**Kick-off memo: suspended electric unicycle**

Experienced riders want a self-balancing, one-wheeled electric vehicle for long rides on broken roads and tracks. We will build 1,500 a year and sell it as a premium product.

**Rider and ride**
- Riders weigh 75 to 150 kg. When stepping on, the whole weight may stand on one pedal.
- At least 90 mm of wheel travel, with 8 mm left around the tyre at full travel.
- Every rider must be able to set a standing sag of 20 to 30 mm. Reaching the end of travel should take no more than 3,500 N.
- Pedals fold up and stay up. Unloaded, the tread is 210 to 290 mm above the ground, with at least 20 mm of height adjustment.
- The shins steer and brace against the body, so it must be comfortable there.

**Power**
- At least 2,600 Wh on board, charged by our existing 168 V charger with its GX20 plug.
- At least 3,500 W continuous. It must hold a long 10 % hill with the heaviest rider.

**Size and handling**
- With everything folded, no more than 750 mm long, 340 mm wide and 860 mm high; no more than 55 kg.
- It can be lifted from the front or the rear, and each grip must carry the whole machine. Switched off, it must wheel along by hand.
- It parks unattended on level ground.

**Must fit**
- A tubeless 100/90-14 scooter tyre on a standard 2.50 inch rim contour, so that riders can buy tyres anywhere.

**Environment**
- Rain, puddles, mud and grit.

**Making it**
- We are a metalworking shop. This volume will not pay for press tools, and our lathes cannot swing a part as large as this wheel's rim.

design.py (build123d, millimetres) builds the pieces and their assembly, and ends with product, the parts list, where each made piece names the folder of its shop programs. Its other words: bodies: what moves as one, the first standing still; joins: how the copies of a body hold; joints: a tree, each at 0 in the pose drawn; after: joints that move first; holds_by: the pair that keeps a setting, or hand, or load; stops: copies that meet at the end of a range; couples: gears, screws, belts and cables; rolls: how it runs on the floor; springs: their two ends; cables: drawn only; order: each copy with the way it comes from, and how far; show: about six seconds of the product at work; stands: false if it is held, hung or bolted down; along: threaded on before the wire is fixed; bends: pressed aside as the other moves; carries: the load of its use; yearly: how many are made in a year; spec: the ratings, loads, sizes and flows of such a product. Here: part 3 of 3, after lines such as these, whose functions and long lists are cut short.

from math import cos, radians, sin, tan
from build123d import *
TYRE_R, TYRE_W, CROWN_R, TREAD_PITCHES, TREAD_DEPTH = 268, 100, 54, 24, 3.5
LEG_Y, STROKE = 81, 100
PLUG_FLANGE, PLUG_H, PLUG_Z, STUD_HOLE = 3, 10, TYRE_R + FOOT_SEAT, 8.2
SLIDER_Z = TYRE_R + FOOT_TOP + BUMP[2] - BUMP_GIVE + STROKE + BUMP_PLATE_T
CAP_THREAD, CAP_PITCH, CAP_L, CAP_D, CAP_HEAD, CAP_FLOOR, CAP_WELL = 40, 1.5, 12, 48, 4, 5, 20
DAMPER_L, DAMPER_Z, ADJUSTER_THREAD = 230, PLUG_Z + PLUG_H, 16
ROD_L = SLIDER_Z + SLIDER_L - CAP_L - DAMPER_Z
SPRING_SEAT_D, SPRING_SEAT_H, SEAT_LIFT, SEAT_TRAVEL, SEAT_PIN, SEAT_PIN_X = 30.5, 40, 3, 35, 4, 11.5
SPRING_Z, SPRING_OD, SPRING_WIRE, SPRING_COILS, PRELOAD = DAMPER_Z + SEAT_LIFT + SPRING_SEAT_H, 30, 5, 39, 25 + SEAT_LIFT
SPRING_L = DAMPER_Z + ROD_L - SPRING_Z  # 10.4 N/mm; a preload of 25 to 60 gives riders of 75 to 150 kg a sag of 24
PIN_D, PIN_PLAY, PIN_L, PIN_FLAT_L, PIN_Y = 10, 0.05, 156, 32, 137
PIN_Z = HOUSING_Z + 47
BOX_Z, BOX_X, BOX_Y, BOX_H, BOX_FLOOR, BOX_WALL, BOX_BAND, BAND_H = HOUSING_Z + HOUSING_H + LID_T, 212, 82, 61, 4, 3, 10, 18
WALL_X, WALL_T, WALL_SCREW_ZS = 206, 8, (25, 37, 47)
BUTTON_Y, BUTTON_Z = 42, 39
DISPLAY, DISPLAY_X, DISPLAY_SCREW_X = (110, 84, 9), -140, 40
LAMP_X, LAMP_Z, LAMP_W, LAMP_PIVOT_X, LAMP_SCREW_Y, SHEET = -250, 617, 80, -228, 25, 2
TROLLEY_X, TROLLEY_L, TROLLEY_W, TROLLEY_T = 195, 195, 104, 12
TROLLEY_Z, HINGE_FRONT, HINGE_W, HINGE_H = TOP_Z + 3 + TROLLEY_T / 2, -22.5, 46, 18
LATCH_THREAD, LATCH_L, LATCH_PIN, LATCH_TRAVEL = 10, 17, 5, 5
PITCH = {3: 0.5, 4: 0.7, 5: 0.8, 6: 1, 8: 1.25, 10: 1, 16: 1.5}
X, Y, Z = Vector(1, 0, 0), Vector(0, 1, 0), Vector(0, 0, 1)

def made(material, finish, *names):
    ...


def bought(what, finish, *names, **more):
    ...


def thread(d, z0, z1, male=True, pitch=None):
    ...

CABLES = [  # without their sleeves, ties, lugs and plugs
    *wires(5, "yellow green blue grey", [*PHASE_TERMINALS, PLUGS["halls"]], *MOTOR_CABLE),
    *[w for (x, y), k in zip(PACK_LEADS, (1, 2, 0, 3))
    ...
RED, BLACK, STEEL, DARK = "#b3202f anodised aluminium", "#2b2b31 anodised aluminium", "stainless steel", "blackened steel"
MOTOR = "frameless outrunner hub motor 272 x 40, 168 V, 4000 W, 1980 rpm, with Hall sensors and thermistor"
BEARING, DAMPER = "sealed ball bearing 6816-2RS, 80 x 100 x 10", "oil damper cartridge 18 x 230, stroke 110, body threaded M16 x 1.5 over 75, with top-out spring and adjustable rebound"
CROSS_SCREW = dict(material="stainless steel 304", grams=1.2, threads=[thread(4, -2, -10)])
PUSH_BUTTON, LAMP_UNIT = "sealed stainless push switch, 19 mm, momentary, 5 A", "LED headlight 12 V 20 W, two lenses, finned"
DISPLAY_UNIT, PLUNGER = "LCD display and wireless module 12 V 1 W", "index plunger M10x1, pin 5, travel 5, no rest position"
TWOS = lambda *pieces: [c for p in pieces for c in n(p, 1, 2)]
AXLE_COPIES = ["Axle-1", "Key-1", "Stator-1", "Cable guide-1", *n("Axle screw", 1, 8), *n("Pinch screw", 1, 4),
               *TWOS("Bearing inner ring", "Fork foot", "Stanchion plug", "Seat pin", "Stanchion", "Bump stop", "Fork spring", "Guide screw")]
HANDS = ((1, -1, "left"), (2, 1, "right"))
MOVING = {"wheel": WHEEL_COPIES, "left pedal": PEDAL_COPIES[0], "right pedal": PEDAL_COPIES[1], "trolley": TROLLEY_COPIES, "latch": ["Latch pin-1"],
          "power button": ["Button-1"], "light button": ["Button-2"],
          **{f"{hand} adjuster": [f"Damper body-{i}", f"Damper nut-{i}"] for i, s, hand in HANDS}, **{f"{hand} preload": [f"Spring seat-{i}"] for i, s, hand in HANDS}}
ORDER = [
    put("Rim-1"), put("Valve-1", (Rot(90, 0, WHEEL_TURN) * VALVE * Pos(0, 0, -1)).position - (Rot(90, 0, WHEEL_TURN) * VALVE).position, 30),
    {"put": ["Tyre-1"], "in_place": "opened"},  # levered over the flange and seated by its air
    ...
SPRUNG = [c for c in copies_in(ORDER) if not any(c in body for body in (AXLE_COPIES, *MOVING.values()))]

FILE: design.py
product = {
    "name": "Electric unicycle",
    "yearly": 1500,
    "pieces": {
        **made("aluminium A356", "#1440b8 paint", "Rim"),
        **made("aluminium A380", "#38383a paint", "Motor cover"),
        **made("aluminium 7075-T6", BLACK, "Axle"),
        **made("aluminium 6061-T6", BLACK, "Fork foot", "Fork cap", "Spring seat", "Slider", "Hanger rail", "Pedal", "Front wall", "Rear wall", "Trolley hinge", "Stand bar"),
        **made("aluminium 6061-T6", "#77767c anodised aluminium", "Pedal hanger"),
        **made("aluminium 6061-T6", "aluminium", "Stanchion plug", "Heat plate"),
        **made("aluminium 6063-T6", BLACK, "Housing", "Mirrored housing", "Housing floor", "Housing lid", "Box channel"),
        **made("aluminium 6061-T6", RED, "Front upright", "Rear upright", "Bumper", "Front handle", "Horned handle", "Trolley handle"),
        **made("aluminium 5052-H32", BLACK, "Box lid", "Lamp bracket", "Stand", "Mudguard", "Cable guide", "Bump plate"),
        **made("alloy steel 42CrMo4", "chrome", "Stanchion"),

        **made("spring steel 54SiCr6", DARK, "Fork spring"),
        **made("stainless steel 420", STEEL, "Pedal pin"),
        **made("stainless steel 304", STEEL, "Friction plate", "Pressure plate"),
        **made("rubber NBR", "black rubber", "Bump stop", "Friction block"),
        **made("rubber EPDM", "black rubber", "Lid gasket", "Grommet"),
        **made("silicone", "grey rubber", "Heat pad", "Insulator"),
        **made("foam", "#1c1c1d foam", "Left pad", "Right pad", "Pack cushion"),
        **made("FR4", "green", "Controller board"),
        **bought(MOTOR, "copper", "Stator", material="silicon steel and copper on an aluminium carrier", grams=5200),
        **bought(MOTOR, "steel", "Rotor", material="steel ring with neodymium magnets", grams=2000),
        **bought("tubeless tyre 100/90-14", "black rubber", "Tyre", material="rubber", grams=2900),
        **bought("snap-in tyre valve 8V1 for an 11.5 hole, stem bent 45 degrees", "black rubber", "Valve", material="rubber", grams=12),
        **bought(BEARING, "steel", "Bearing outer ring", "Bearing inner ring", material="bearing steel", grams=76),
        **bought("parallel key DIN6885 A 10 x 8 x 32, steel C45", "steel", "Key", material="steel C45", grams=19),
        **bought(DAMPER, "aluminium", "Damper body", material="aluminium", grams=101, threads=[thread(8, -PLUG_H + 2, -PLUG_H - 11), thread(ADJUSTER_THREAD, 0, SPRING_SEAT_H + SEAT_TRAVEL)]),
        **bought(DAMPER, "chrome", "Damper rod", material="steel", grams=78, threads=[thread(8, ROD_L + 2, ROD_L + CAP_L + CAP_HEAD - 0.5)]),
        **bought("wrapped composite bush 35 x 39 x 20", "tin-plated steel", "Fork bush", material="mild steel strip with sintered bronze and PTFE lining", grams=35),
        **bought("fork wiper seal 35 x 45 x 7", "black rubber", "Fork seal", material="rubber NBR", grams=5),
        **bought("lithium-ion pack of 40 cells 21700 in series, 168 V full, 5 Ah, 740 Wh, with thermistor and a protection board that switches the charge lead and gives an alarm; "
                 "fused, unswitched XT60 drive lead", "blue plastic", "Battery pack", material="cells in shrink sleeve", grams=2880),
        **bought("countersunk cross-recess screw ISO 7046 M4x10", STEEL, "Lid screw", "Slider screw", "Wall screw", "Box lid screw", "Guide screw", "Bump plate screw", **CROSS_SCREW),
        **bought("countersunk cross-recess screw ISO 7046 M4x10, black", DARK, "Floor screw", "Rail screw", **CROSS_SCREW),
        **bought("ISO4762 M3x12", STEEL, "Board screw"),
        **bought("ISO4762 M4x6", STEEL, "Clip screw"),
        **bought("ISO4762 M4x12", DARK, "Cover screw"),
        **bought("ISO4762 M4x30", DARK, "Hinge screw"),
        **bought("ISO4762 M5x12", DARK, "Upright screw", "Bar screw"),
        **bought("ISO4762 M5x14", DARK, "Stand screw"),
        **bought("ISO4762 M5x16", DARK, "Box screw", "Foot screw"),
        **bought("ISO4762 M5x20", STEEL, "Handle screw"),
        **bought("ISO4762 M5x25", STEEL, "Bumper screw"),
        **bought("ISO4762 M6x16", STEEL, "Hanger screw"),
        **bought("ISO4762 M6x30", STEEL, "Pinch screw"),
        **bought("ISO4762 M8x30", STEEL, "Axle screw"),
        **bought("ISO7380 M3x8", DARK, "Plate screw", "Display screw"),
        **bought("ISO7380 M4x6", DARK, "Short mudguard screw"),
        **bought("ISO7380 M4x10", DARK, "Ear screw"),
        **bought("ISO7380 M4x12", DARK, "Bracket screw", "Mudguard screw"),
        **bought("shoulder screw 8 x 10, M6, ISO 7379, 12.9", DARK, "Pivot screw", material="alloy steel", grams=11, threads=[thread(6, -2.6, -11)]),
        **bought(PLUNGER, DARK, "Latch body", material="steel", grams=10, threads=[thread(LATCH_THREAD, -1, -LATCH_L)]),
        **bought(PLUNGER, "black plastic", "Latch pin", material="steel", grams=10),
        **bought("ISO4017 M5x12", STEEL, "Lamp bolt"),
        **bought("ISO4026 M4x16", STEEL, "Stud"),
        **bought("ISO4026 M5x8", STEEL, "Locking screw", "Friction screw"),
        **bought("parallel pin 4 x 50, stainless steel", STEEL, "Seat pin", material="stainless steel 304", grams=5),
        **bought("ISO7040 M5", STEEL, "Lock nut"),
        **bought("ISO7040 M8", STEEL, "Damper nut", "Rod nut"),
        **bought("ISO7089 M5", STEEL, "Washer"),
        **bought("DIN137 M8", STEEL, "Wave washer"),
        **bought("GLAND M16", "black plastic", "Gland"),
        **bought("FOOT 10x3", "black rubber", "Trolley rest"),
        **bought("round spacer M3 x 6, bore 3.2, outside 6, nylon", "white plastic", "Spacer", material="PA6", grams=0.15),

        **bought("split rubber grommet for an 18 mm hole, bore 12, 4 mm panel", "black rubber", "Motor grommet", material="rubber", grams=2),
        **bought("nylon P-clip for a 13 mm cable, 10 wide, screw M4", "black plastic", "Cable clip", material="PA6", grams=1),
        **bought("self-adhesive hook-and-loop tape, 12 wide, a mated pair 60 long", "black plastic", "Pad tape", material="PA6", grams=0.6),
        **bought("rubber foot 25 x 30 with a steel insert, screw hole M5", "black rubber", "Rubber foot", material="rubber", grams=9),
        **bought(PUSH_BUTTON, STEEL, "Button body", material="stainless steel 304", grams=22, threads=[thread(19, 0, -16, pitch=1)]),
        **bought(PUSH_BUTTON, STEEL, "Button", material="stainless steel 304", grams=4),
        **bought("LED signal lamp 19 mm, red, 12 V 1 W", "red, lit", "Tail lamp", material="PC", grams=12, threads=[thread(19, 0, -14, pitch=1)]),
        **bought("panel nut M19 x 1", "nickel", "Button nut", "Tail lamp nut", material="brass", grams=4, threads=[thread(19, 0, 3, False, 1)]),
        **bought("sealed panel buzzer 16 mm, 12 V 0.4 W", "black plastic", "Beeper", material="ABS", grams=8, threads=[thread(16, 0, -12, pitch=1)]),
        **bought("panel nut M16 x 1", "nickel", "Beeper nut", material="brass", grams=3, threads=[thread(16, 0, 3, False, 1)]),
        **bought("GX20 charge socket, 250 V 10 A, with cap", "black rubber", "Charge socket", material="zinc", grams=22, threads=[thread(20, 0, -14, pitch=1)]),
        **bought("panel nut M20 x 1", "nickel", "Socket nut", material="brass", grams=3, threads=[thread(20, 0, 3, False, 1)]),
        **bought(DISPLAY_UNIT, "black plastic", "Display", material="ABS", grams=70,
                 threads=[{"male": False, "d": 3, "pitch": 0.5, "from": [x, 0, 0], "to": [x, 0, 6]} for x in (-DISPLAY_SCREW_X, DISPLAY_SCREW_X)]),
        **bought(DISPLAY_UNIT, "dark grey glass", "Display screen", material="glass", grams=12),
        **bought(LAMP_UNIT, "black paint", "Headlight", material="aluminium", grams=140,
                 threads=[{"male": False, "d": 5, "pitch": 0.8, "from": [s * LAMP_W / 2, 0, LAMP_X - LAMP_PIVOT_X], "to": [s * (LAMP_W / 2 - 12), 0, LAMP_X - LAMP_PIVOT_X]} for s in (-1, 1)]),
        **bought(LAMP_UNIT, "clear, lit", "Headlight lens", material="glass", grams=5),
    },
    "bodies": {"axle": AXLE_COPIES, "body": SPRUNG, **MOVING},
    # Screws without a lock nut, the studs and the bearings' outer rings are set with anaerobic compound
    # The stator is warmed and shrunk on to its keyed seat
    # Motor covers, housing floors and lids, the box's end walls and the display are bedded in silicone
    "joins": [["Rotor-1", "Rim-1", "glue"], ["Stator-1", "Axle-1", "press"], ["Tyre-1", "Rim-1", "press"], ["Valve-1", "Rim-1", "press"],
              ["Heat plate-1", "Box channel-1", "glue"], ["Heat pad-1", "Heat plate-1", "glue"], ["Insulator-1", "Box channel-1", "glue"],
              *[[f"{a}-{i}", f"{b}-{i}", how] for i in (1, 2) for a, b, how in [("Bearing outer ring", "Motor cover", "press"), ("Stanchion", "Fork foot", "clamp"),
                                                                              ("Fork seal", "Slider", "press"), ("Bump stop", "Stanchion", "press"),
                                                                              ("Stanchion plug", "Stanchion", "glue"), ("Seat pin", "Stanchion plug", "press")]],
              ["Bearing inner ring-1", "Axle-1", "press"], *[[f"Fork bush-{k + 1}", f"Slider-{k % 2 + 1}", "press"] for k in range(4)],
              *[[f"Pack cushion-{k + 1}", f"Battery pack-{k % 4 + 1}", "glue"] for k in range(8)], *[[c, "Headlight-1", "glue"] for c in TWOS("Headlight lens")],
              *[[f"Grommet-{k + 1}", f"Housing lid-{lid}", "press"] for k, lid in enumerate((3, 2, 1, 4))], ["Motor grommet-1", "Box channel-1", "snap"], ["Trolley rest-1", "Box lid-1", "glue"],
              *[[f"Pad tape-{k + 1}", c, "glue"] for k in range(4) for c in ("Box lid-1", ("Left pad-1", "Right pad-1")[k // 2])]],
    "joints": [
        {"name": "suspension", "type": "slide", "on": "axle", "moves": "body", "at": [0, -LEG_Y, SLIDER_Z], "axis": -Z, "range": [0, STROKE]},
        {"name": "wheel", "type": "hinge", "on": "axle", "moves": "wheel", "at": [0, 0, TYRE_R], "axis": -Y},
        *[{"name": name, "type": "hinge", "on": "body", "moves": name, "at": [0, s * PIN_Y, PIN_Z], "axis": X * -s, "range": [0, 90], "holds_by": [f"Friction block-{i}", f"Pedal hanger-{i}"]}
          for i, s, name in ((1, -1, "left pedal"), (2, 1, "right pedal"))],
        {"name": "trolley", "type": "hinge", "on": "body", "moves": "trolley", "at": [TROLLEY_X, 0, TROLLEY_Z], "axis": Y, "range": [0, 90], "after": {"latch": LATCH_TRAVEL},
         "holds_by": ["Latch pin-1", "Trolley handle-1"]},
        {"name": "latch", "type": "slide", "on": "body", "moves": "latch", "at": [TROLLEY_X, 0, TROLLEY_Z], "axis": X, "range": [0, LATCH_TRAVEL]},
        *[{"name": f"{hand} {name}", "type": kind, "on": "axle", "moves": f"{hand} {name}", "at": [0, s * LEG_Y, DAMPER_Z], "axis": axis, "range": [-SEAT_LIFT * per_mm, (SEAT_TRAVEL - SEAT_LIFT) * per_mm]}
          for i, s, hand in HANDS for name, kind, axis, per_mm in (("adjuster", "hinge", -Z, 360 / PITCH[ADJUSTER_THREAD]), ("preload", "slide", Z, 1))],
        *[{"name": name, "type": "slide", "on": "body", "moves": name, "at": [-WALL_X, s * BUTTON_Y, BOX_Z + BUTTON_Z], "axis": X, "range": [0, 2.5]} for s, name in ((-1, "power button"), (1, "light button"))],
    ],
    "couples": [{"follows": f"{hand} preload", "drive": f"{hand} adjuster", "ratio": PITCH[ADJUSTER_THREAD] / 360, "between": [f"Spring seat-{i}", f"Damper body-{i}"]} for i, s, hand in HANDS],
    "bends": [[f"Bump stop-{i}", f"Bump plate-{i}"] for i in (1, 2)],
    "stops": [{"joint": "suspension", "at": 0, "between": ["Damper rod-1", "Damper body-1"]}, {"joint": "suspension", "at": STROKE, "between": ["Bump plate-1", "Bump stop-1"]},
              *[{"joint": f"{hand} preload", "at": at, "between": [f"Spring seat-{i}", f"{piece}-{i}"]} for i, s, hand in HANDS
                for at, piece in ((-SEAT_LIFT, "Stanchion plug"), (SEAT_TRAVEL - SEAT_LIFT, "Damper body"))],
              *[{"joint": name, "at": at, "between": [f"Pedal-{i}", f"Pedal hanger-{i}"]} for i, name in ((1, "left pedal"), (2, "right pedal")) for at in (0, 90)],
              {"joint": "trolley", "at": 0, "between": ["Trolley handle-1", "Trolley rest-1"]}, {"joint": "trolley", "at": 90, "between": ["Trolley handle-1", "Trolley hinge-1"]}],
    "springs": [{"copy": f"Fork spring-{i}", "from": [f"{hand} preload", [0, s * LEG_Y, SPRING_Z]], "to": ["body", [0, s * LEG_Y, SPRING_Z + SPRING_L]]} for i, s, hand in HANDS],
    "cables": CABLES,
    "rolls": {"along": -X, "wheels": [["wheel", "Tyre-1"]], "driven_by": "wheel"},
    "order": ORDER,
    "show": [{"move": {"left pedal": 90, "right pedal": 90}, "seconds": 1.2}, {"move": {"power button": 2.5}, "seconds": 0.2}, {"move": {"power button": 0, "light button": 2.5}, "seconds": 0.2},
             {"move": {"light button": 0}, "light": True, "seconds": 0.3},
             {"move": {"wheel": 180, "suspension": 70}, "seconds": 1.5}, {"move": {"wheel": 360, "suspension": 0}, "seconds": 1.5},
             {"move": {"latch": LATCH_TRAVEL}, "seconds": 0.2}, {"move": {"trolley": 90}, "seconds": 1}, {"move": {"latch": 0}, "seconds": 0.2}],
    "carries": [{"on": TWOS("Pedal"), "newtons": 1500}],
    "stands": False,  # the motor balances it; parked, it leans back on its stand
    "spec": {"grams": 47000, "volts": 168, "watts": 4000,
             "loads": [{"joint": "wheel", "newton_metres": 120}, {"on": "Front handle-1", "newtons": 470, "way": Z}, {"on": "Horned handle-1", "newtons": 470, "way": Z}]},
}
